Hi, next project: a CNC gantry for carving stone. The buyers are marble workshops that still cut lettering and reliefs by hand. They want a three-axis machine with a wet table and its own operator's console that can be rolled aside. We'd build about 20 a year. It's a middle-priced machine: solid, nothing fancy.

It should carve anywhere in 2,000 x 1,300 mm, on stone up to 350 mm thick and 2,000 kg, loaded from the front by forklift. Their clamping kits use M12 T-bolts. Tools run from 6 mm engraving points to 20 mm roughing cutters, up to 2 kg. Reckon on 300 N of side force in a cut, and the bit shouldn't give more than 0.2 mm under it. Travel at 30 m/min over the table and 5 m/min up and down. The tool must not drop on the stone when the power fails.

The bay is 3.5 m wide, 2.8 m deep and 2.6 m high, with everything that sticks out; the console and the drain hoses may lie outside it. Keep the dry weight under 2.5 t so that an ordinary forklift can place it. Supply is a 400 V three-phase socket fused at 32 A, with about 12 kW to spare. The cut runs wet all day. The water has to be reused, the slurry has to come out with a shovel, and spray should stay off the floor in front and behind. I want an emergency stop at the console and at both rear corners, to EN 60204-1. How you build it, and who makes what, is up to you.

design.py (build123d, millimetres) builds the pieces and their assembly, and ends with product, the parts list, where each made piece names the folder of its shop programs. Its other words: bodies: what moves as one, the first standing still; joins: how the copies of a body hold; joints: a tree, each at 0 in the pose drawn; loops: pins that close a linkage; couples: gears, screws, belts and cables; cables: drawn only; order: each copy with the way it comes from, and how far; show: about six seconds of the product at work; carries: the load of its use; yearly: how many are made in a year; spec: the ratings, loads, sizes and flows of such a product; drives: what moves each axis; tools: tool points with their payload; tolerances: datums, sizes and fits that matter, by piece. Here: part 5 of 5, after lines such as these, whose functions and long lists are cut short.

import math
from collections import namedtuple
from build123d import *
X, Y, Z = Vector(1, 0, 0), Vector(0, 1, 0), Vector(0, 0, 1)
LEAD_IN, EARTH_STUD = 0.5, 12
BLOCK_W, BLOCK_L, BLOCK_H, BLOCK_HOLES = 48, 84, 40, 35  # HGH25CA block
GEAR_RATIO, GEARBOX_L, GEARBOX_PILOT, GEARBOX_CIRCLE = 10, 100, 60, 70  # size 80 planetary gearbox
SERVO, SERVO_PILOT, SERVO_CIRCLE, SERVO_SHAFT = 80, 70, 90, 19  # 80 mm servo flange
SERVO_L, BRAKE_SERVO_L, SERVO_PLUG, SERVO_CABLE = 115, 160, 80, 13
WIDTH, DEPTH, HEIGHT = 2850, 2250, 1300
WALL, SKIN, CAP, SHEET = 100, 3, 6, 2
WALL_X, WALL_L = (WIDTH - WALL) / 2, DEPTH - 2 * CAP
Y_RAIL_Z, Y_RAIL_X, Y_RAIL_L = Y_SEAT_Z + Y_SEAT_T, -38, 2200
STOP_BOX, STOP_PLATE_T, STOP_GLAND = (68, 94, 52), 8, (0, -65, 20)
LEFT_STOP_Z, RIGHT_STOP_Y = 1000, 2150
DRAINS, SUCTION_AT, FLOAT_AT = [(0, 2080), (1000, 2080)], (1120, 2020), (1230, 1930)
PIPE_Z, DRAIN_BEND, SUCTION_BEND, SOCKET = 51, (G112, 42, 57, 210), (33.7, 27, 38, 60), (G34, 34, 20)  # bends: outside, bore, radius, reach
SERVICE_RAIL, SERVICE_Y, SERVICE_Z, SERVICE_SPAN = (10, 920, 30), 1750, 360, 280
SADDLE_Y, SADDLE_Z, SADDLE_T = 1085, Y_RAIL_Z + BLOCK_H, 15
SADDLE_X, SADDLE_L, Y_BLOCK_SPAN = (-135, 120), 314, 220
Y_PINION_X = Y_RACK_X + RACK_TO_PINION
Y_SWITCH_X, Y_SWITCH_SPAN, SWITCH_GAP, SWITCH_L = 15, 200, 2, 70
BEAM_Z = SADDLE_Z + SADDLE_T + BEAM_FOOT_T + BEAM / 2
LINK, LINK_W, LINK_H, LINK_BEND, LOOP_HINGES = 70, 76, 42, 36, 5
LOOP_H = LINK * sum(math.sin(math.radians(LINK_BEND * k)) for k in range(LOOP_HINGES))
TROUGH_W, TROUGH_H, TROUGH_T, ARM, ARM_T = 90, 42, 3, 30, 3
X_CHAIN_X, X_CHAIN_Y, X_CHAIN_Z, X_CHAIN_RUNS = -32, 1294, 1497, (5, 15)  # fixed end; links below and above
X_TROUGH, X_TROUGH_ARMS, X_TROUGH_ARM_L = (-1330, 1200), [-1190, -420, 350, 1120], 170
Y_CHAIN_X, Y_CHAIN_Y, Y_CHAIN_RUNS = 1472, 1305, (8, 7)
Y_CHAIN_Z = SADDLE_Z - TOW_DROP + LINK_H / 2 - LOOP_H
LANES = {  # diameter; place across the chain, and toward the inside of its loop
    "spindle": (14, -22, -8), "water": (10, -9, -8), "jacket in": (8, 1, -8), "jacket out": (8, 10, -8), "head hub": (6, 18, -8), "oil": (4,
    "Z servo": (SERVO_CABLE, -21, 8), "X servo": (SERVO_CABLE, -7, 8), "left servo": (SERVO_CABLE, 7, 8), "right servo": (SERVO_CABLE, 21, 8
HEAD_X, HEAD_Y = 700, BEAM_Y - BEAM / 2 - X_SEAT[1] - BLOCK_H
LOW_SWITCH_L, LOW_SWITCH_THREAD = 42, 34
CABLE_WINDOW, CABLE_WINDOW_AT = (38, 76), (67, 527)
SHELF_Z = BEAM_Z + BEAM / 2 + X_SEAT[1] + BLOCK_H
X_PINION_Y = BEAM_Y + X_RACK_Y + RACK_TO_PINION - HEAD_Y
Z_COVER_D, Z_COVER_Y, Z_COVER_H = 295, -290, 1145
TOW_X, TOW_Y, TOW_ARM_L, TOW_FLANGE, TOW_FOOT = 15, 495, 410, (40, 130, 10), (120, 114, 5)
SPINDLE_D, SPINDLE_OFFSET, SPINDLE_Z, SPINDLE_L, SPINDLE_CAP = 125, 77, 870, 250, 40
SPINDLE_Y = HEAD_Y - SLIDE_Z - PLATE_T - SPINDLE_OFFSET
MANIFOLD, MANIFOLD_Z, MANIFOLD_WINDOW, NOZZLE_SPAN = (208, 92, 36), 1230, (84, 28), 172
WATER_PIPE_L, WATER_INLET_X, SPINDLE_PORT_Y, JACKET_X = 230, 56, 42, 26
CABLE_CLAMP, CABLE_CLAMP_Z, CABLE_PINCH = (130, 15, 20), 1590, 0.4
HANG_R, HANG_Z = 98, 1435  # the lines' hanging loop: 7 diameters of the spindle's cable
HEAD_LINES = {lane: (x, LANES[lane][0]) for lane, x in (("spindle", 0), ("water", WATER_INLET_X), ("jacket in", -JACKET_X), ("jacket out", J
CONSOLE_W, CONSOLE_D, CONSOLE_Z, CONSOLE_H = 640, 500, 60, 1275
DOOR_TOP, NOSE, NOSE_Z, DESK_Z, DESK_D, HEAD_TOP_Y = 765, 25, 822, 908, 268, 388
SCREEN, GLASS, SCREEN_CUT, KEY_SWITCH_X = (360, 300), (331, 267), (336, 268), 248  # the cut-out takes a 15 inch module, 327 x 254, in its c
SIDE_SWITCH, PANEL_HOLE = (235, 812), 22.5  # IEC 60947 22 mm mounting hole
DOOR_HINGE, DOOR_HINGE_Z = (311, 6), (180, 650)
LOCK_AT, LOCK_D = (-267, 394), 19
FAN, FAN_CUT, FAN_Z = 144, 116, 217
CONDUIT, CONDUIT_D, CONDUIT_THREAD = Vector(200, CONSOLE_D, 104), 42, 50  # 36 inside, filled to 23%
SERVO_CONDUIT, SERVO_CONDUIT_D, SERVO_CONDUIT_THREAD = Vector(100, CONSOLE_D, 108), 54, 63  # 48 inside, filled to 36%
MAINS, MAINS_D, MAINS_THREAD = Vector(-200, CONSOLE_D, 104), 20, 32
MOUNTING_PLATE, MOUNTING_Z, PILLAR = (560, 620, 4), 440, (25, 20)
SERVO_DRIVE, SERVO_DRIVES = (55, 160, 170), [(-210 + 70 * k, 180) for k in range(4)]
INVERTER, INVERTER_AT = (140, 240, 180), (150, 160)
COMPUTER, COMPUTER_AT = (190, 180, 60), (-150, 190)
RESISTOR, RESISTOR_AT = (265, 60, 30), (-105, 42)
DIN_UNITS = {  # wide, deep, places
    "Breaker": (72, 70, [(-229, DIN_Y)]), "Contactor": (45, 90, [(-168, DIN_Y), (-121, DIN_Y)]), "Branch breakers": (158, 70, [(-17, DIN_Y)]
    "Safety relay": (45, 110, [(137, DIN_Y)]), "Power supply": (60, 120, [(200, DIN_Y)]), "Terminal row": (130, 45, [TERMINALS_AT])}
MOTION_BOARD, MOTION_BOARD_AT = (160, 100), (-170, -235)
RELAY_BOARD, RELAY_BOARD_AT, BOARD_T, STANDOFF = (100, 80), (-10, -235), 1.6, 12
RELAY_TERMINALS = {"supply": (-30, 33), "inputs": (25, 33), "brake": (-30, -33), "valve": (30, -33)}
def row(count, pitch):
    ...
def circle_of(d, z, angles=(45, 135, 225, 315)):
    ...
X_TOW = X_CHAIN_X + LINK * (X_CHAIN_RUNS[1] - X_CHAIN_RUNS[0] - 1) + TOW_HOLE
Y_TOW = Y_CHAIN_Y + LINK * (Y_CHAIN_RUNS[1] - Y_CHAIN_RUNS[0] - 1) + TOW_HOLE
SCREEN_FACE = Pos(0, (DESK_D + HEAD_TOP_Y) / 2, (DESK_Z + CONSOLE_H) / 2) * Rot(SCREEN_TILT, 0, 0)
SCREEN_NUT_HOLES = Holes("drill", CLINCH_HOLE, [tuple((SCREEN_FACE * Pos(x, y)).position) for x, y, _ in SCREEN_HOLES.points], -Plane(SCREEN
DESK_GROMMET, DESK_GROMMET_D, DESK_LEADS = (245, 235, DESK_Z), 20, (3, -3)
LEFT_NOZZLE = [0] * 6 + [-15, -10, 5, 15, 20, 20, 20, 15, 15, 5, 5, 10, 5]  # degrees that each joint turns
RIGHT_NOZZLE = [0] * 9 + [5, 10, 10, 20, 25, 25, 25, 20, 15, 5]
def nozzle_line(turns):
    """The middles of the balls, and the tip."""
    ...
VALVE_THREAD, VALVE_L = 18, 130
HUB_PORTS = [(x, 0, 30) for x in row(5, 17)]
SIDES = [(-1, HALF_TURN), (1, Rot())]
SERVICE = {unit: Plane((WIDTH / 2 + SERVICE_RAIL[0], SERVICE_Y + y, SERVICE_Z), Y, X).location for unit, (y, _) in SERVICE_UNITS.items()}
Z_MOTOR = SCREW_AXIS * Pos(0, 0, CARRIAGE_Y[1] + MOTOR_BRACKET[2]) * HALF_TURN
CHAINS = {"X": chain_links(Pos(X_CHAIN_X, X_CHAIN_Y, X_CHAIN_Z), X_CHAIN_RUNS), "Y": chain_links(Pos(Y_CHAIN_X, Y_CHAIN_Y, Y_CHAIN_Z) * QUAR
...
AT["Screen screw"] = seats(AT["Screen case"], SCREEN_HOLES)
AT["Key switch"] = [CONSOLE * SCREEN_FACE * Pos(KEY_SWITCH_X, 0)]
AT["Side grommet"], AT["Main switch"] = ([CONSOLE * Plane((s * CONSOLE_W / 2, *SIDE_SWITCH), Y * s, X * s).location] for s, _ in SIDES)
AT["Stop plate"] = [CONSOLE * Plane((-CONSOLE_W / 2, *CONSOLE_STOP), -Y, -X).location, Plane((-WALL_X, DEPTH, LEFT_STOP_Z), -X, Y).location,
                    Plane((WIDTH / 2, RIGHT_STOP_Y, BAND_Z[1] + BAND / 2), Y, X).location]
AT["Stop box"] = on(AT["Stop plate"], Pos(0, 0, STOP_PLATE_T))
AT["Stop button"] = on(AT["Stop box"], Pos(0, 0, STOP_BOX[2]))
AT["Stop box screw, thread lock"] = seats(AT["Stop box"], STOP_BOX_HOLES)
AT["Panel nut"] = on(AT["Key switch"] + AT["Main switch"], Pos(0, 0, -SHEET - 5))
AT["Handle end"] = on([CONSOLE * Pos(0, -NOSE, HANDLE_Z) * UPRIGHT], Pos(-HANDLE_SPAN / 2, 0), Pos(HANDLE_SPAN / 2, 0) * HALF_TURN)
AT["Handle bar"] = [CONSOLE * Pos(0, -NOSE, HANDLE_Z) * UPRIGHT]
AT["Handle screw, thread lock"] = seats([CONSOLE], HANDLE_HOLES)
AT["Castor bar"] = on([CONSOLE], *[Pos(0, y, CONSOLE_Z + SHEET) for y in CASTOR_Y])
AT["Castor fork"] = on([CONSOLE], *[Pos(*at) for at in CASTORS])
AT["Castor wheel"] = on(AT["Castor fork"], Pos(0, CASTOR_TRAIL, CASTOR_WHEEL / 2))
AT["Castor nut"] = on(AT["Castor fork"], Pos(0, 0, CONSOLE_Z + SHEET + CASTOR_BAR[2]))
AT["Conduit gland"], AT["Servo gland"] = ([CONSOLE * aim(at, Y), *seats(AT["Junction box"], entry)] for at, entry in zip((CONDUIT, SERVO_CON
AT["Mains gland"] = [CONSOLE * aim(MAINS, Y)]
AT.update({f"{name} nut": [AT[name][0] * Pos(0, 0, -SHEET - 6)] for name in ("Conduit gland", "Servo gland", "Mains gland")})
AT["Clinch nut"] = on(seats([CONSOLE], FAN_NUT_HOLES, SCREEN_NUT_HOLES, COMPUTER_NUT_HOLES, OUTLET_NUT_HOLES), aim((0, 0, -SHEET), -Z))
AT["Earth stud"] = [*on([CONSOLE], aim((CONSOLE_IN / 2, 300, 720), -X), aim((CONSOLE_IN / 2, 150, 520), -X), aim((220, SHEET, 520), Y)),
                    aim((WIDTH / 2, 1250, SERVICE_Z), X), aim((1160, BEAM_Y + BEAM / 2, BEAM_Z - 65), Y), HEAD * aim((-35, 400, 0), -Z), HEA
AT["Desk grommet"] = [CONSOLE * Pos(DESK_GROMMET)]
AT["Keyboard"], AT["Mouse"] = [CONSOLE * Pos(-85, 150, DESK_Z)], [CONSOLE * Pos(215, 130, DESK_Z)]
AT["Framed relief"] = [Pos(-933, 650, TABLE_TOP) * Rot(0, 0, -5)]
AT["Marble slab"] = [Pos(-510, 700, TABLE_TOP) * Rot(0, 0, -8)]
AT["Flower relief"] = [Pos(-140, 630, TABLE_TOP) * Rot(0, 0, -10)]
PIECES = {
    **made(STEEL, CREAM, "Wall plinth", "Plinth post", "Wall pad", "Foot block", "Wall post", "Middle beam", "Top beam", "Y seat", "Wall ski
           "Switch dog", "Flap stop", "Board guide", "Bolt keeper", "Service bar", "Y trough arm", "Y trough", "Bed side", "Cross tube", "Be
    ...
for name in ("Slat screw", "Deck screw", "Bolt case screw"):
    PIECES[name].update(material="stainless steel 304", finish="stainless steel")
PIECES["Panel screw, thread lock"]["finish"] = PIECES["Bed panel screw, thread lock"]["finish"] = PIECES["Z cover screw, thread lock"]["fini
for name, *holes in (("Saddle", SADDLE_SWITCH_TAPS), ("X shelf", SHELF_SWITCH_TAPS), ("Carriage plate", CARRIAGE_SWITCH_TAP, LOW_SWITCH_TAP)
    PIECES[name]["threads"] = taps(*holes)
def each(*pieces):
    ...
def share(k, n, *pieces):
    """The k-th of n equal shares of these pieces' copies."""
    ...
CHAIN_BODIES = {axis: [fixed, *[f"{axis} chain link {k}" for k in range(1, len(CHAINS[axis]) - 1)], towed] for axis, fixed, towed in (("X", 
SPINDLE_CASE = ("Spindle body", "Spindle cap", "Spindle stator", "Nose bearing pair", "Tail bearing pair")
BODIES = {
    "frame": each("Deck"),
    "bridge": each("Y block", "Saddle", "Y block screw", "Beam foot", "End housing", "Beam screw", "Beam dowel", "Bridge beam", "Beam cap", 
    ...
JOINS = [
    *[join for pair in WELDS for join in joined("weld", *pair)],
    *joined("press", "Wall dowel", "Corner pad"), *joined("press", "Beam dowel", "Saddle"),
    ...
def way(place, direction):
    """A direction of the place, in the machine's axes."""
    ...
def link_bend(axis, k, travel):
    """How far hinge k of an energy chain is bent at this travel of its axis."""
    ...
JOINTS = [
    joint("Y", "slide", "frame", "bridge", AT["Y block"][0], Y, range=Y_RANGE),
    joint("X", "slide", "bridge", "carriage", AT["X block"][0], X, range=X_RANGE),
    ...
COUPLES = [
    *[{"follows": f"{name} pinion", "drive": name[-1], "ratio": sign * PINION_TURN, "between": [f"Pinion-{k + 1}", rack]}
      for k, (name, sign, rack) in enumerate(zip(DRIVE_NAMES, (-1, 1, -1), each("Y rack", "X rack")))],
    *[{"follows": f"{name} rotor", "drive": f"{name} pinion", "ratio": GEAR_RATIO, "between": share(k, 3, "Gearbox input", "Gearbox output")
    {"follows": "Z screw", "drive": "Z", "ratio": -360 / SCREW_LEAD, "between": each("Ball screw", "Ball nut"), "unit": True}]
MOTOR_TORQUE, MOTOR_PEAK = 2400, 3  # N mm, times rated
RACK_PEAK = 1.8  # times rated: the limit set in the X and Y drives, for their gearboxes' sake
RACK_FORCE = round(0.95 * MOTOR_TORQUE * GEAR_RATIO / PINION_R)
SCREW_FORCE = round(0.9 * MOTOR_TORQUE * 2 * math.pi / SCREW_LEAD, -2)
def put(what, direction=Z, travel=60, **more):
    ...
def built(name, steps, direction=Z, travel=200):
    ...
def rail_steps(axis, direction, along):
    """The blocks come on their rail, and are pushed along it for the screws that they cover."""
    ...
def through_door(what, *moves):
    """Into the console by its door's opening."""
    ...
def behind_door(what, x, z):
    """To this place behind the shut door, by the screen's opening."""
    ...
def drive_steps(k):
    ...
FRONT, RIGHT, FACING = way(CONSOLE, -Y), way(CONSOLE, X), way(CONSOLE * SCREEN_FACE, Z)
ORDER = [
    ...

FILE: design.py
    *built("bridge", [
        put("Bridge beam"), put("Beam foot", -Z), put(["Beam cap-1"], -X), put(["Beam cap-2"], X), put(each("X seat")[::2] + each("Stop post", "X stop"), -Y), put(each("X seat")[1::2], -Y),
        put(each("Rack seat") + share(2, 3, "Switch dog")), put(each("Housing lug", "X trough arm") + ["Earth stud-5"], Y), put("X trough")]),
    put("Beam washer", -Z), put("Beam screw", -Z), put("Beam dowel", -Z),
    *rail_steps("X", -Y, X), put("X rack"), put("X rack screw"),
    put(["Oiler-1", "Sensor hub-1"], Y), put(each("Unit screw, thread lock")[:4], Y),
    *built("carriage", [
        put("Carriage plate"), put(["Earth stud-6"], Y), put("Carriage rib", -Y), put("Riser", -Y), put("Z block", -Y), put("Z block screw", Y), put("X shelf", Y), put("Shelf screw", -Y),
        put("Support dowel", -Y), put("Low switch", Y), put(["Switch nut-8"], Y), put("Buffer block", Y), put("Buffer block screw", -Y), put(["X buffer-1"], -X), put(["X buffer-2"], X),
        put("Window grommet", Y), put(["Sensor hub-2"], Y), put(each("Unit screw, thread lock")[4:], Y), put(["Home switch-7"], Y), put(["Switch nut-7"], Y)], -Y, 300),
    put("X block screw", -Y), put(each("Home switch")[4:6]), put(each("Switch nut")[4:6]),
    *built("ball screw", [
        put(each("Ball screw", "Ball nut")), put("Nut bracket", Z, 400), put("Nut flange screw", -Z), put(["Z buffer-1"], -Z), put(each("Floating support", "Floating bearing"), -Z),
        put(["Z buffer-2"], Z, 120), put(each("Fixed support", "Fixed bearing pair"), Z, 120), put("Screw lock nut"), put("Coupling")], -Y),
    put("Support screw", -Y),
    *built("slide", [
        put("Z slide"), put(each("Slide rib") + ["Earth stud-7"], -Y), put("Z rail", Y), put("Z rail screw", Y), put("Spindle clamp", -Y), put("Clamp foot screw", Y),
        put(each(*SPINDLE_CASE, "Spindle shaft"), Z, 250), put("Clamp screw", X), put(["Manifold-1", "Cable guide-1"], -Y), put(["Cable guide-2"], -Y), put("Manifold screw", Y),
        put("Cable guide screw", -Y), put(["Manifold plug-1"], -X), put(["Manifold plug-2"], X), put("Inlet fitting")], Z, 1300),
    put("Nut bracket screw", -Y), put("Nut bracket dowel", -Y), put("Motor bracket"), put("Motor bracket screw"), put("Motor bracket dowel"),
    put(each("Brake servo case", "Brake servo rotor")), put(share(3, 4, "Servo screw"), Z, 180), put("Coupling screw, thread lock", -Y),
    *drive_steps(0), *drive_steps(1), *drive_steps(2),
    put("Collet", -Z), put("Collet nut", -Z), put("Carving bit", -Z), put("Water pipe", -Z), put(each("Left nozzle", "Right nozzle"), -Z, 12),
    *built("X cover", [put("X cover hood"), put(["X cover side-1"], -X), put(["X cover side-2"], X), put("Edge grommet", -Y)], Z, 250), put("X cover screw, thread lock"),
    *built("tow arm", [put("Tow flange"), put("Tow arm", Y), put("Tow post", Y), put("Tow foot", -Z)], Y), put("Tow screw", Y),
    put(each("Chain anchor", "Chain tow end", "Fixed cable clamp", "Towed cable clamp"), Z, 45), put(each("Chain screw, thread lock", "Anchor screw")), put("Anchor nut", -Z),
    *[{"put": [link], "in_place": "opened"} for link in each("Chain link")],
    *[step for k, (s, _) in enumerate(SIDES) for step in built(f"end housing {k + 1}", [put(share(k, 2, "End housing")), put(share(k, 2, "Housing lid"))], X * s, 220)],
    put(each("Housing screw, thread lock")[2:6], -Y), put(each("Housing screw, thread lock")[:2] + each("Housing screw, thread lock")[6:], Y, 12),
    *built("Z cover", [put("Z cover"), put("Z cover side", -X), put("Z cover lid")], Z, 1150), put(share(0, 2, "Z cover screw, thread lock"), -X), put(share(1, 2, "Z cover screw, thread lock"), X),

    *built("console", [
        put("Console back"), put(each("Clinch nut")[8:10], -Z), put(each("Clinch nut")[10:] + each("Pillar"), FRONT), put("Castor bar"), put(["Console side-2"], RIGHT), put(each("Earth stud")[:2], -RIGHT),
        put(["Console side-1"], -RIGHT), put("Console desk", FRONT, 350), *built("console head", [put("Console head"), put(each("Clinch nut")[4:8], -FACING, 20)], Z, 400),
        put(["Stop plate-1"], -RIGHT), put("Door frame", FRONT),
        put(each("Castor fork", "Castor wheel"), -Z), *[through_door(share(k, 2, "Castor nut"), (0, 0, 40), (-40 * s, 0, 0)) for k, (s, _) in enumerate(SIDES)],
        put(["Conduit gland-1", "Servo gland-1", "Mains gland-1"], -FRONT), through_door(each("Conduit gland nut", "Servo gland nut", "Mains gland nut"), (0, -14, 0), (0, 0, 40))]),
    put(each("Handle end", "Handle bar"), FRONT), put("Handle screw, thread lock", -FRONT), put("Desk grommet"),
    put("Key switch", FACING), put("Side grommet", -RIGHT), put("Main switch", RIGHT, 70), put("Outlet filter", -FRONT), put("Outlet screw", -FRONT),
    *[put(share(k, 3, *pieces), way(place, Z)) for k, place in enumerate(AT["Stop box"]) for pieces in (("Stop box", "Stop button"), ("Stop box screw, thread lock",))],
    through_door(["Panel nut-1"], tuple(SCREEN_NUT_HOLES.along * 50), (0, 0, -500)), put(["Panel nut-2"], -RIGHT, 70),
    {"group": "switchgear", "steps": [
        put("Mounting plate"), put("Standoff", -FRONT), put(each("Servo drive", "Inverter", "Braking resistor", "Top-hat strip", "Short top-hat strip", "Wire duct"), FRONT),
        put("Switchgear screw, thread lock", FRONT), *[put([copy], RIGHT, 550) for copy in each(*DIN_UNITS)], put(each("Motion board", "Relay board"), FRONT), put("Board screw", FRONT)]},
    through_door(["@switchgear"], (0, -30, 0), (0, 0, -20)),
    put("Mounting screw, thread lock", FRONT), through_door("Computer", (0, 0, 20)), through_door("Computer screw, thread lock", (0, 0, 90)),
    *built("door", [put("Console door"), put(each("Clinch nut")[:4] + ["Earth stud-3"], -FRONT), put(each("Door hinge pin", "Door hinge eye"), -FRONT), put("Door seal", -FRONT),
                    put(each("Lock barrel", "Lock core"), FRONT), put("Lock nut", -FRONT), put("Filter fan", FRONT), put("Fan screw", FRONT)], FRONT),
    *[behind_door(share(k, 2, "Hinge screw, thread lock"), DOOR_HINGE[0], z) for k, z in enumerate(DOOR_HINGE_Z)],
    *[behind_door(each(name), *LOCK_AT) for name in ("Lock cam", "Cam screw, thread lock")],
    put(each("Screen case", "Screen gasket", "Screen glass"), FACING), put("Screen screw", FACING),
    put(each("Keyboard", "Mouse", "Framed relief", "Marble slab", "Flower relief")), put("Splash board", Z, 250)]

# ---------------------------------------------------------------- cables and hoses
# 400 V three-phase from a socket fused at 32 A, in 6 mm2: mains lead, main switch, residual current breaker, two contactors in series, branch breakers: C32 and 6 mm2 for the inverter (21 A in, 17 A out)
# and, phase to neutral, a C10 for each of four servo drives (230 V, 5 A). The pump (2 A) has a starter with overload trip, the cooler (0.5 A) a C6 of its own ahead of the contactors.
# 24 V 10 A: power supply, fed by a C6 ahead of the contactors; computer, screen, fan, motion board, safety relay, switches and relay board.
# Earth: console, door, right wall, bridge, carriage and slide each have a stud and a wire, so that none depends on a hinge or a guide.
# Each servo's windings (5 A, 15 A peak), encoder and brake: one screened hybrid cable, 4 x 1.5 mm2 and two pairs, from its drive. The Z brake (0.5 A) hangs on relay K1 of the relay board.
# Tool water: K2 feeds the pump starter's coil and the water valve (0.5 A together) through the float switch, so that the pump runs only when it is called for, and never dry.
# Spindle (16 A), its thermal switch and the slide's earth: screened 4 x 4 + 2 x 0.5 mm2 from the inverter. The motion board runs it only while the cooler's flow switch is closed.
# Eight limit switches, one at each end of X, Z and both sides of Y: two hubs, whose trunks end on the motion board's inputs.
# Three stop buttons in series open both channels of the safety relay (EN 60204-1, category 1). At once it ends the program, makes drives and inverter ramp down, and drops the relay
# board, so that Z brake and valve close; the braking resistor takes the spindle's 7.5 kJ in 2 s. After 3 s it opens all five safe-torque-off inputs and both contactors.
# The key switch resets it, through the contactors' mirror contacts.
# Spindle, pump and cooler lie in one floor conduit, servos and signals in the other; both end in glands, and their cables in keyed plugs in the junction box.

def run(body, d, *corners, frame=Pos()):
    """Points along straight stretches, with a bend of 3.5 diameters at each corner."""
    p = [(frame * Pos(corner)).position for corner in corners]
    ways = [(b - a).normalized() for a, b in zip(p, p[1:])]
    through = [(p[0], ways[0])]
    for corner, before, after in zip(p[1:], ways, ways[1:]):
        back = max(3.5 * d * math.tan(math.radians(before.get_angle(after)) / 2), d)
        through += [(corner - before * back, before), (corner + after * back, after)]
    return [[body, list(point), list(direction)] for point, direction in [*through, (p[-1], ways[-1])]]


def cable(d, finish, *stretches):
    return {"d": d, "finish": finish, "through": [point for stretch in stretches for point in stretch]}


def lead(body, d, finish, *corners, frame=Pos()):
    return cable(d, finish, run(body, d, *corners, frame=frame))


UNIT_Y = {unit: place.position.Y for unit, place in SERVICE.items()}
SOURCES = {"water": (UNIT_Y["pump"] - 90, SERVICE_Z - 50), "jacket in": (UNIT_Y["cooler"] - 120, SERVICE_Z + 132), "jacket out": (UNIT_Y["cooler"] - 90, SERVICE_Z + 132)}
RISE_Y, PLUG_REACH, PLUG_RISE = X_CHAIN_Y + 10, SERVO / 2 + 22, GEARBOX_L + SERVO_PLUG
BRIDGE_PORTS, HEAD_PORTS = ([(hub * Pos(port)).position for port in HUB_PORTS] for hub in AT["Sensor hub"])
SWITCH_ENDS = [(switch * Pos(0, 0, SWITCH_L)).position for switch in AT["Home switch"]]
ARM_TOP = X_CHAIN_Z - LINK_H / 2 - TROUGH_T
RUBBER, EARTH = "black rubber", "green plastic"


def in_chain(axis, lane):
    _, u, v = LANES[lane]
    return [[body, list((link * Pos(LINK / 2, u, -v)).position), list(way(link, X))] for body, link in zip(CHAIN_BODIES[axis], CHAINS[axis])]


def to_bridge(lane, height, *corners):
    """From the right wall through the Y chain, and up behind the end housing."""
    d, u, v = LANES[lane]
    x, low, high = Y_CHAIN_X - u, Y_CHAIN_Z + v, Y_CHAIN_Z + LOOP_H - v
    y, z = SOURCES.get(lane, (UNIT_Y["box"] + v, SERVICE_Z + 132))
    return run("frame", d, (x, y, z), (x, y, low), (x, Y_CHAIN_Y, low)) + in_chain("Y", lane) + run("bridge", d, (x, Y_TOW + 15, high), (x, RISE_Y + v, high), (x, RISE_Y + v, height), *corners)


def over_tow_arm(lane, *corners):
    d, u, v = LANES[lane]
    x, y, z = HEAD_X + 25 + v, X_CHAIN_Y + u, X_CHAIN_Z + LOOP_H - v
    return in_chain("X", lane) + run("carriage", d, (X_TOW + 10, y, z), (x, y, z), (x, y, BEAM_Z + TOW_Y - 50 + u), *corners)


def to_carriage(lane, *corners):
    _, u, v = LANES[lane]
    in_trough = [(x, X_CHAIN_Y + u, X_CHAIN_Z + v) for x in (X_TROUGH[1] + 30, X_CHAIN_X)]
    return to_bridge(lane, X_CHAIN_Z - u, *in_trough) + over_tow_arm(lane, *corners)


def window(lane):
    """Corners that lead through the carriage plate, to above the slide."""
    _, u, v = LANES[lane]
    x, z = HEAD_X + CABLE_WINDOW_AT[0] + v, BEAM_Z + CABLE_WINDOW_AT[1] + u
    return [(x, HEAD_Y + 160, z - 75), (x, HEAD_Y + 50, z), (x, HEAD_Y - 120, z)]


def to_slide(lane, finish, *end):
    """A hanging loop inside the Z cover takes up the slide's travel."""
    (offset, d), top = HEAD_LINES[lane], window(lane)[-1][2]
    x, guide = HEAD_X + offset, AT["Cable guide"][0].position.Y
    middle = Vector(HEAD_X, HEAD_Y - Z_COVER_D + 13 * (1 + list(HEAD_LINES).index(lane)), HANG_Z)
    down, up = middle + X * HANG_R, middle - X * HANG_R
    loop = [["carriage", list(point), list(direction)] for point, direction in ((middle - Z * HANG_R, -X), (up, Z))]
    rising = run("slide", d, up + Z * 210, up + Z * 265, (x, guide, HANG_Z + 265), (x, guide, CABLE_CLAMP_Z - 40), *[(x, y, z) for y, z in end])
    return cable(d, finish, to_carriage(lane, *window(lane), (down.X, down.Y, top), down), loop, rising)


def to_y_servo(side, lane, *corners):
    socket = Vector(side * (WALL_X + Y_PINION_X), SADDLE_Y + PLUG_REACH, SADDLE_Z + PLUG_RISE)
    return cable(SERVO_CABLE, RUBBER, to_bridge(lane, corners[0][2], *corners, socket + Y * 68, socket))


def switch_lead(k):
    """From a Y switch out between the housing's lugs, along the beam to the hub."""
    start, port = SWITCH_ENDS[k], BRIDGE_PORTS[k]
    y, z = SADDLE_Y + 135 + 8 * (start.Y < SADDLE_Y), ARM_TOP + 2.5 if start.X < 0 else port.Z + 35
    return lead("bridge", 4, RUBBER, start, (start.X, start.Y, z), (start.X, y, z), (port.X, y, z), (port.X, y, port.Z), port)


def wire(d, finish, a, b, rise=0):
    """Between two terminals on the console's mounting plate."""
    top = max(a[2], b[2], rise) + 4 * d + 8
    return lead("frame", d, finish, a, (*a[:2], top), (*b[:2], top), b, frame=PANEL)


def terminal(name, across=0, up=1, copy=0):
    _, deep, places = DIN_UNITS[name]
    return places[copy][0] + across, places[copy][1] + 33 * up, deep - 14


def motion_terminal(across, up):
    return MOTION_BOARD_AT[0] + across, MOTION_BOARD_AT[1] + 43 * up, 22


def relay_terminal(name):
    return *(a + b for a, b in zip(RELAY_BOARD_AT, RELAY_TERMINALS[name])), STANDOFF + BOARD_T + 14 - MOUNTING_PLATE[2]


def to_panel(d, finish, end, *corners):
    """From somewhere in the console to a terminal on the mounting plate."""
    at = (CONSOLE.inverse() * PANEL * Pos(end)).position
    return lead("frame", d, finish, *corners, (at.X, 240, at.Z), at, frame=CONSOLE)


def from_conduit(mouth, *lines):
    """The cables of one conduit, each by its diameter, its place in the bore and its terminal."""
    return [to_panel(d, RUBBER, end, *[mouth + Vector(x, y, z) for y in (-12, -272)]) for d, (x, z, *_), end in lines]


def to_box(d, x, y, z, *corners):
    """Along the right wall into the side of the junction box; y and z are taken from its middle."""
    ahead, side = UNIT_Y["box"] + y, UNIT_Y["box"] + 105
    return lead("frame", d, RUBBER, *corners, (x, ahead, corners[-1][2]), (x, ahead, SERVICE_Z + z), (x, side, SERVICE_Z + z))


PORT_Y, PORT_Z = SPINDLE_Y + SPINDLE_PORT_Y, SPINDLE_Z + SPINDLE_L + SPINDLE_CAP + 30
X_SOCKET = Vector(HEAD_X, HEAD_Y + X_PINION_Y - PLUG_REACH, SHELF_Z + PLUG_RISE)
Z_SOCKET = (Z_MOTOR * Pos(0, PLUG_REACH, SERVO_PLUG)).position
OILER = (AT["Oiler"][0] * Pos(0, 0, 74)).position
BOX_MOUTHS = [(AT[name][1] * Pos(0, 0, -12)).position for name in ("Conduit gland", "Servo gland")]
STOP_ENDS = [(box * Pos(STOP_GLAND)).position for box in AT["Stop box"]]
LOW_SWITCH_END = (AT["Low switch"][0] * Pos(0, 0, LOW_SWITCH_L - 4)).position + Z * 5
CONSOLE_STOP_END = (CONSOLE.inverse() * Pos(STOP_ENDS[0])).position
DRIVE_FRONTS = [*[(*at, SERVO_DRIVE[2]) for at in SERVO_DRIVES], (*INVERTER_AT, INVERTER[2])]
STUDS = [(stud * Pos(0, 0, EARTH_STUD)).position for stud in AT["Earth stud"]]
MAINS_END = (CONSOLE * Pos(CONSOLE_W / 2 - 60, *SIDE_SWITCH)).position
KEY_BACK, SCREEN_BACK = (SCREEN_FACE * Pos(KEY_SWITCH_X, 0, -45)).position, (SCREEN_FACE * Pos(-150, -80, -42)).position
COMPUTER_TOP = CONSOLE_Z + SHEET + COMPUTER[2]
SERVICE_X = WIDTH / 2 + 62

CABLES = [
    *[to_slide(lane, finish, (PORT_Y, PORT_Z + 150), (PORT_Y, PORT_Z)) for lane, finish in (("spindle", RUBBER), ("jacket in", RUBBER), ("jacket out", RUBBER))],
    to_slide("water", RUBBER, (SPINDLE_Y, MANIFOLD_Z + 130), (SPINDLE_Y, MANIFOLD_Z + MANIFOLD[2] + 30)),
    cable(SERVO_CABLE, RUBBER, to_carriage("Z servo", *window("Z servo"), (HEAD_X, Z_SOCKET.Y - 90, window("Z servo")[-1][2] + 50), Z_SOCKET - Y * 90, Z_SOCKET)),
    cable(SERVO_CABLE, RUBBER, to_carriage("X servo", X_SOCKET + Vector(0, -48, 100), X_SOCKET - Y * 48, X_SOCKET)),
    cable(6, RUBBER, to_carriage("head hub", HEAD_PORTS[3] + Vector(0, 30, 150), HEAD_PORTS[3] + Y * 30, HEAD_PORTS[3])),
    to_y_servo(1, "right servo", (1270, RISE_Y + 8, 1465), (1270, SADDLE_Y + 130, 1465)),
    to_y_servo(-1, "left servo", (1240, RISE_Y + 8, 1450), (1240, SADDLE_Y + 115, ARM_TOP + 7), (-1300, SADDLE_Y + 115, ARM_TOP + 7)),
    cable(6, RUBBER, to_bridge("bridge hub", BRIDGE_PORTS[4].Z, (BRIDGE_PORTS[4].X, RISE_Y - 8, BRIDGE_PORTS[4].Z), BRIDGE_PORTS[4])),
    *[switch_lead(k) for k in range(4)],
    *[lead("carriage", 4, RUBBER, end, (port.X, end.Y, port.Z), port) for end, port in zip(SWITCH_ENDS[4:6], HEAD_PORTS[::4])],
    lead("carriage", 4, RUBBER, SWITCH_ENDS[6], SWITCH_ENDS[6] + Y * 20, HEAD_PORTS[1] + Y * 35, HEAD_PORTS[1]),
    lead("carriage", 4, RUBBER, LOW_SWITCH_END, *[(HEAD_X, y, SHELF_Z + 60) for y in (LOW_SWITCH_END.Y, HEAD_PORTS[2].Y + 20)], HEAD_PORTS[2] + Y * 20, HEAD_PORTS[2]),
    *[lead("bridge", 4, "white plastic", OILER + Vector(40 * s, 0, -30), OILER + Vector(40 * s, 26, -30), *[(s * (WALL_X + Y_RAIL_X - 20), OILER.Y + 26, OILER.Z - 30)],
           *[(s * (WALL_X + Y_RAIL_X), y, SADDLE_Z - 8) for y in (OILER.Y + 26, SADDLE_Y + (Y_BLOCK_SPAN + BLOCK_L) / 2)]) for s, _ in SIDES],
    cable(4, RUBBER, run("bridge", 4, OILER + Vector(0, -10, 48), OILER + Vector(0, -10, 130), (OILER.X - 150, X_CHAIN_Y, OILER.Z + 128), *[(x, X_CHAIN_Y + LANES["oil"][1], X_CHAIN_Z + LANES["oil"][2]) for x in (OILER.X - 300, X_CHAIN_X)]),
          over_tow_arm("oil", *window("oil")[:2], *[(window("oil")[1][0], HEAD_Y - 52, z) for z in (window("oil")[1][2], BEAM_Z + BLOCK_L / 2)])),

    # suction hose, and the drain hoses, which lead on to the shop's slurry pit
    lead("frame", 22, RUBBER, (AT["Suction fitting"][0] * Pos(0, 0, 30)).position, (1410, SUCTION_AT[1], PIPE_Z), *[(SERVICE_X + 23, UNIT_Y["pump"], z) for z in (PIPE_Z, SERVICE_Z - 135)]),
    *[lead("frame", 50, RUBBER, *[(0, y, VALVE_L + z) for y, z in ((0, 0), (0, 60), (25 - PIPE_Z, 200), (25 - PIPE_Z, 300))], frame=valve) for valve in AT["Drain valve"]],
    # leads of the cooler with its flow switch, the pump with its valve, the float switch and the walls' stop buttons
    lead("frame", 8, RUBBER, (SERVICE_X, UNIT_Y["box"] + 105, SERVICE_Z), (SERVICE_X, UNIT_Y["cooler"] - 150, SERVICE_Z)),
    to_box(8, SERVICE_X + 23, 150, -70, *[(SERVICE_X + 23, UNIT_Y["pump"] - 80, SERVICE_Z - z) for z in (100, 180)]),
    to_box(5, SERVICE_X - 20, 135, -70, (*FLOAT_AT, AT["Float switch"][0].position.Z - 32), (*FLOAT_AT, 70), (SERVICE_X - 20, FLOAT_AT[1], 70)),
    to_box(6, STOP_ENDS[2].X, 135, -50, STOP_ENDS[1], STOP_ENDS[1] - Z * 40, *[(x, DEPTH + 6, 150) for x in (-WALL_X, STOP_ENDS[2].X)]),
    to_box(6, STOP_ENDS[2].X, 135, 80, STOP_ENDS[2], (STOP_ENDS[2].X, RIGHT_STOP_Y, 550)),
    # floor conduits
    lead("frame", CONDUIT_D, RUBBER, *[(CONSOLE * Pos(at)).position for at in (CONDUIT - Y * 12, CONDUIT + Y * 180, (485, 680, 22), (485, 364, 22), (-400, 364, 22))],
         (1430, -20, 22), (1430, 1240, 22), (BOX_MOUTHS[0].X, BOX_MOUTHS[0].Y, 22), BOX_MOUTHS[0]),
    lead("frame", SERVO_CONDUIT_D, RUBBER, *[(CONSOLE * Pos(SERVO_CONDUIT + Y * y)).position for y in (-12, 215)], *[(BOX_MOUTHS[1].X, y, 27) for y in (-100, BOX_MOUTHS[1].Y)], BOX_MOUTHS[1]),
    *from_conduit(CONDUIT, (LANES["spindle"][0], (-7, 0), (INVERTER_AT[0], INVERTER_AT[1] + 80, INVERTER[2])), (10, (9, 0), terminal("Terminal row", 50))),
    *from_conduit(SERVO_CONDUIT, *[(SERVO_CABLE, at, (x, y + 53, z)) for at, (x, y, z) in zip(circle_of(26, 0), DRIVE_FRONTS)],
                  (9, (0, 0), motion_terminal(-30, -1)), (9, (19, 0), terminal("Terminal row", 25, -1))),
    # protective earth: mains to console, on to terminals and door; junction box to wall, bridge and carriage; spindle to slide
    lead("frame", 5, EARTH, MAINS_END - Z * 8, STUDS[0] - RIGHT * 90, STUDS[0]),
    to_panel(5, EARTH, terminal("Terminal row", 58), *[(CONSOLE.inverse() * Pos(STUDS[1] - RIGHT * x)).position for x in (0, 40)]),
    cable(4, EARTH, run("frame", 4, STUDS[1], STUDS[1] - RIGHT * 40, STUDS[1] - RIGHT * 40 - Z * 160), run("door", 4, STUDS[2] - FRONT * 40 - Z * 160, STUDS[2] - FRONT * 40, STUDS[2])),
    lead("frame", 5, EARTH, (SERVICE_X, UNIT_Y["box"] - 95, SERVICE_Z), (SERVICE_X, STUDS[3].Y, SERVICE_Z), STUDS[3]),
    cable(4, EARTH, to_bridge("earth", STUDS[4].Z, (STUDS[4].X, RISE_Y, STUDS[4].Z), STUDS[4])),
    cable(4, EARTH, run("bridge", 4, STUDS[4], STUDS[4] + Y * 30, *[(x, X_CHAIN_Y + LANES["earth"][1], z) for x, z in ((1220, STUDS[4].Z + 40), (1220, X_CHAIN_Z), (X_CHAIN_X, X_CHAIN_Z + LANES["earth"][2]))]),
          over_tow_arm("earth", STUDS[5] + Y * 60, STUDS[5])),
    lead("slide", 4, EARTH, (STUDS[6].X, SPINDLE_Y + 10, PORT_Z - 30), (STUDS[6].X, SPINDLE_Y + 10, STUDS[6].Z), STUDS[6]),
    # mains lead, and the console's wiring
    lead("frame", MAINS_D, RUBBER, (MAINS.X, 1100, 11), (MAINS.X, 750, 11), MAINS + Y * 80, MAINS - Y * 110, (MAINS.X, SIDE_SWITCH[0], 260), (MAINS.X, *SIDE_SWITCH),
         (CONSOLE_W / 2 - 60, *SIDE_SWITCH), frame=CONSOLE),
    to_panel(16, RUBBER, terminal("Breaker"), *[(CONSOLE_W / 2 - 45, SIDE_SWITCH[0], SIDE_SWITCH[1] - z) for z in (11, 200)]),
    to_panel(6, "grey plastic", terminal("Safety relay", -5), CONSOLE_STOP_END, CONSOLE_STOP_END - Z * 45, *[(x, *SIDE_SWITCH) for x in (CONSOLE_STOP_END.X, -270)], (-270, SIDE_SWITCH[0], 610)),
    to_panel(5, "grey plastic", terminal("Safety relay", 5), KEY_BACK, KEY_BACK + Vector(0, 40, -15), (KEY_SWITCH_X - 30, 270, 770)),
    *[wire(5.5, RUBBER, terminal(a, phase, -1, j), terminal(b, phase, up, k))
      for a, j, b, k, up in (("Breaker", 0, "Contactor", 0, 1), ("Contactor", 0, "Contactor", 1, 1), ("Contactor", 1, "Branch breakers", 0, -1)) for phase in row(3, 11)],
    wire(5.5, "blue plastic", terminal("Breaker", 25, -1), terminal("Branch breakers", -70, -1), 120),
    wire(8, RUBBER, terminal("Breaker", -25, -1), terminal("Branch breakers", 61, -1), 125),
    wire(6, RUBBER, terminal("Branch breakers", 70), terminal("Power supply", -5), 135),
    wire(6, RUBBER, terminal("Branch breakers", 52), terminal("Terminal row", -55), 150),
    wire(8, RUBBER, terminal("Branch breakers", 30, -1), terminal("Pump starter")),
    wire(6, RUBBER, terminal("Pump starter", -8, -1), terminal("Terminal row", -42)),
    wire(14, RUBBER, terminal("Branch breakers", 17), (INVERTER_AT[0], INVERTER_AT[1] - 80, INVERTER[2])),
    wire(8, "white plastic", (RESISTOR_AT[0] + 105, RESISTOR_AT[1], RESISTOR[2]), (INVERTER_AT[0] - 40, INVERTER_AT[1] - 80, INVERTER[2])),
    *[wire(9, RUBBER, terminal("Branch breakers", 17.5 * k - 70), (x, y - 53, z)) for k, (x, y, z) in enumerate(DRIVE_FRONTS[:-1])],
    *[wire(5, "grey plastic", motion_terminal(24 * k - 48, 1), (x - 8, y, z), 215) for k, (x, y, z) in enumerate(DRIVE_FRONTS)],
    # stop circuit: quick stop and safe torque off of each drive, the contactors' coils and mirror contacts, the motion board's stop input, the walls' buttons
    *[wire(5, "yellow plastic", terminal("Safety relay", -16), (x + 8, y, z), 230) for x, y, z in DRIVE_FRONTS],
    *[wire(5, "yellow plastic", terminal("Safety relay", across, -1), end, 160)
      for across, end in ((-18, terminal("Contactor", 19, -1)), (-11, terminal("Contactor", 19, -1, 1)), (-4, motion_terminal(-50, -1)), (16, terminal("Terminal row")))],
    # 24 V: supplies, the relay board, the pump starter's coil behind the float switch, and the inputs from float and flow switch
    *[wire(4, "blue plastic", a, b) for a, b in (
        (terminal("Power supply", -15), terminal("Safety relay", 16)), (terminal("Power supply", 0, -1), motion_terminal(50, -1)), (terminal("Safety relay", 6, -1), relay_terminal("supply")),
        (motion_terminal(30, -1), relay_terminal("inputs")), (relay_terminal("brake"), terminal("Terminal row", -20, -1)), (relay_terminal("valve"), terminal("Terminal row", -40, -1)),
        (terminal("Terminal row", -28), terminal("Pump starter", 14, -1)), (terminal("Terminal row", 0, -1), motion_terminal(0, -1)))],
    to_panel(5, RUBBER, terminal("Power supply", 20, -1), *[(COMPUTER_AT[0] + 60, COMPUTER_AT[1] - 60, COMPUTER_TOP + z) for z in (0, 100)]),
    to_panel(5, "grey plastic", (MOTION_BOARD_AT[0] - 70, MOTION_BOARD_AT[1], 23), *[(COMPUTER_AT[0] - 40, COMPUTER_AT[1], COMPUTER_TOP + z) for z in (0, 60)]),
    lead("frame", 7, RUBBER, SCREEN_BACK, SCREEN_BACK + Vector(0, 50, -18), (COMPUTER_AT[0], 380, 860), (COMPUTER_AT[0], COMPUTER_AT[1], 720), (*COMPUTER_AT, COMPUTER_TOP), frame=CONSOLE),
    *[lead("frame", 3, RUBBER, (x, y, DESK_Z + 8), (x, y + 20, DESK_Z + 10), (DESK_GROMMET[0], DESK_GROMMET[1] + s, DESK_Z + 22), (DESK_GROMMET[0], DESK_GROMMET[1] + s, DESK_Z - 40),
           *[(COMPUTER_AT[0] + 8 * s, COMPUTER_AT[1] - 60, z) for z in (700, COMPUTER_TOP)], frame=CONSOLE) for (x, y), s in zip(((100, 220), (215, 182)), DESK_LEADS)],
    cable(4, RUBBER, run("door", 4, (57, 40, FAN_Z), (240, 40, FAN_Z), (240, 40, 420), frame=CONSOLE), to_panel(4, RUBBER, terminal("Power supply", 20), (265, 90, 420), (265, 90, 340))["through"])]


# ---------------------------------------------------------------- show

def carve(path):
    """Moves through (X, Y, Z, seconds). X and Y are given by the bends of the chains that they tow, a link at a time; one hinge of each stays free."""
    steps, here, turned = [], (0, 0, 0), 0
    for *there, seconds in path:
        count = max(1, *[math.ceil(abs(b - a) / (2 * LINK)) for a, b in zip(here[:2], there)])
        for n in range(1, count + 1):
            x, y, z = (a + (b - a) * n / count for a, b in zip(here, there))
            turned += 720 * seconds / count
            bends = {bodies[k]: link_bend(axis, k, travel) - link_bend(axis, k, 0)
                     for (axis, bodies), travel in zip(CHAIN_BODIES.items(), (x, y)) for k in range(1, len(bodies) - 1) if k != len(bodies) - 4}
            steps.append({"move": {**bends, "Z": z, "spindle": turned}, "seconds": seconds / count, "steady": True})
        here = there
    return steps


CUT_Z = -168
SHOW = carve([(-840, -140, 0, 1.7), (-840, -140, CUT_Z, 1), (-980, -140, CUT_Z, 0.5), (-980, 0, CUT_Z, 0.5), (-700, 0, CUT_Z, 0.8), (-700, 0, 60, 1), (-280, 420, 60, 0.9), (0, 0, 0, 0.9)])

product = {
    "name": "CNC stone carving gantry router",
    "yearly": 20,
    "pieces": PIECES,
    "bodies": BODIES,
    "joins": JOINS,
    "joints": JOINTS,
    "loops": [{"between": bodies[-2:], "at": list(CHAINS[axis][-1].position), "axis": list(way(CHAINS[axis][-1], Y))} for axis, bodies in CHAIN_BODIES.items()],
    "couples": COUPLES,
    "drives": [
        {"joint": "Y", "by": ["Servo case-1", "Servo rotor-1"], "rated": RACK_FORCE, "peak": RACK_PEAK * RACK_FORCE, "speed": 500},
        {"joint": "Y", "by": ["Servo case-2", "Servo rotor-2"], "rated": RACK_FORCE, "peak": RACK_PEAK * RACK_FORCE, "speed": 500},
        {"joint": "X", "by": ["Servo case-3", "Servo rotor-3"], "rated": RACK_FORCE, "peak": RACK_PEAK * RACK_FORCE, "speed": 500},
        {"joint": "Z", "by": each("Brake servo case", "Brake servo rotor"), "rated": SCREW_FORCE, "peak": MOTOR_PEAK * SCREW_FORCE, "speed": 83, "brake": True},
        {"joint": "spindle", "by": each("Spindle stator", "Spindle shaft"), "rated": 3, "peak": 4, "speed": 24000 * 6}],
    "tools": [{"on": "Carving bit-1", "at": list(AT["Carving bit"][0].position), "payload_kg": 2}],
    "cables": CABLES,
    "order": ORDER,
    "show": SHOW,
    "carries": [{"on": each("Slat bar"), "newtons": 20000}],
    "tolerances": {"together": [["Carriage plate", "Motor bracket"], ["Saddle", "Beam foot"], ["Corner pad", "Bed side"], ["Nut bracket", "Z slide"]]},
    "spec": {
        "grams": 1870000,
        "volts": 400,
        "watts": 12000,
        "loads": [{"on": "Collet nut-1", "newtons": 300, "way": list(Y)}],  # a side cut
        "flows": [{"of": "water", "bar": 3, "bore": 4, "in": list((AT["Inlet fitting"][0] * Pos(0, 0, 26)).position), "out": list((AT[name][0] * Pos(nozzle_line(turns)[0][-1])).position)}
                  for name, turns in (("Left nozzle", LEFT_NOZZLE), ("Right nozzle", RIGHT_NOZZLE))]},
}
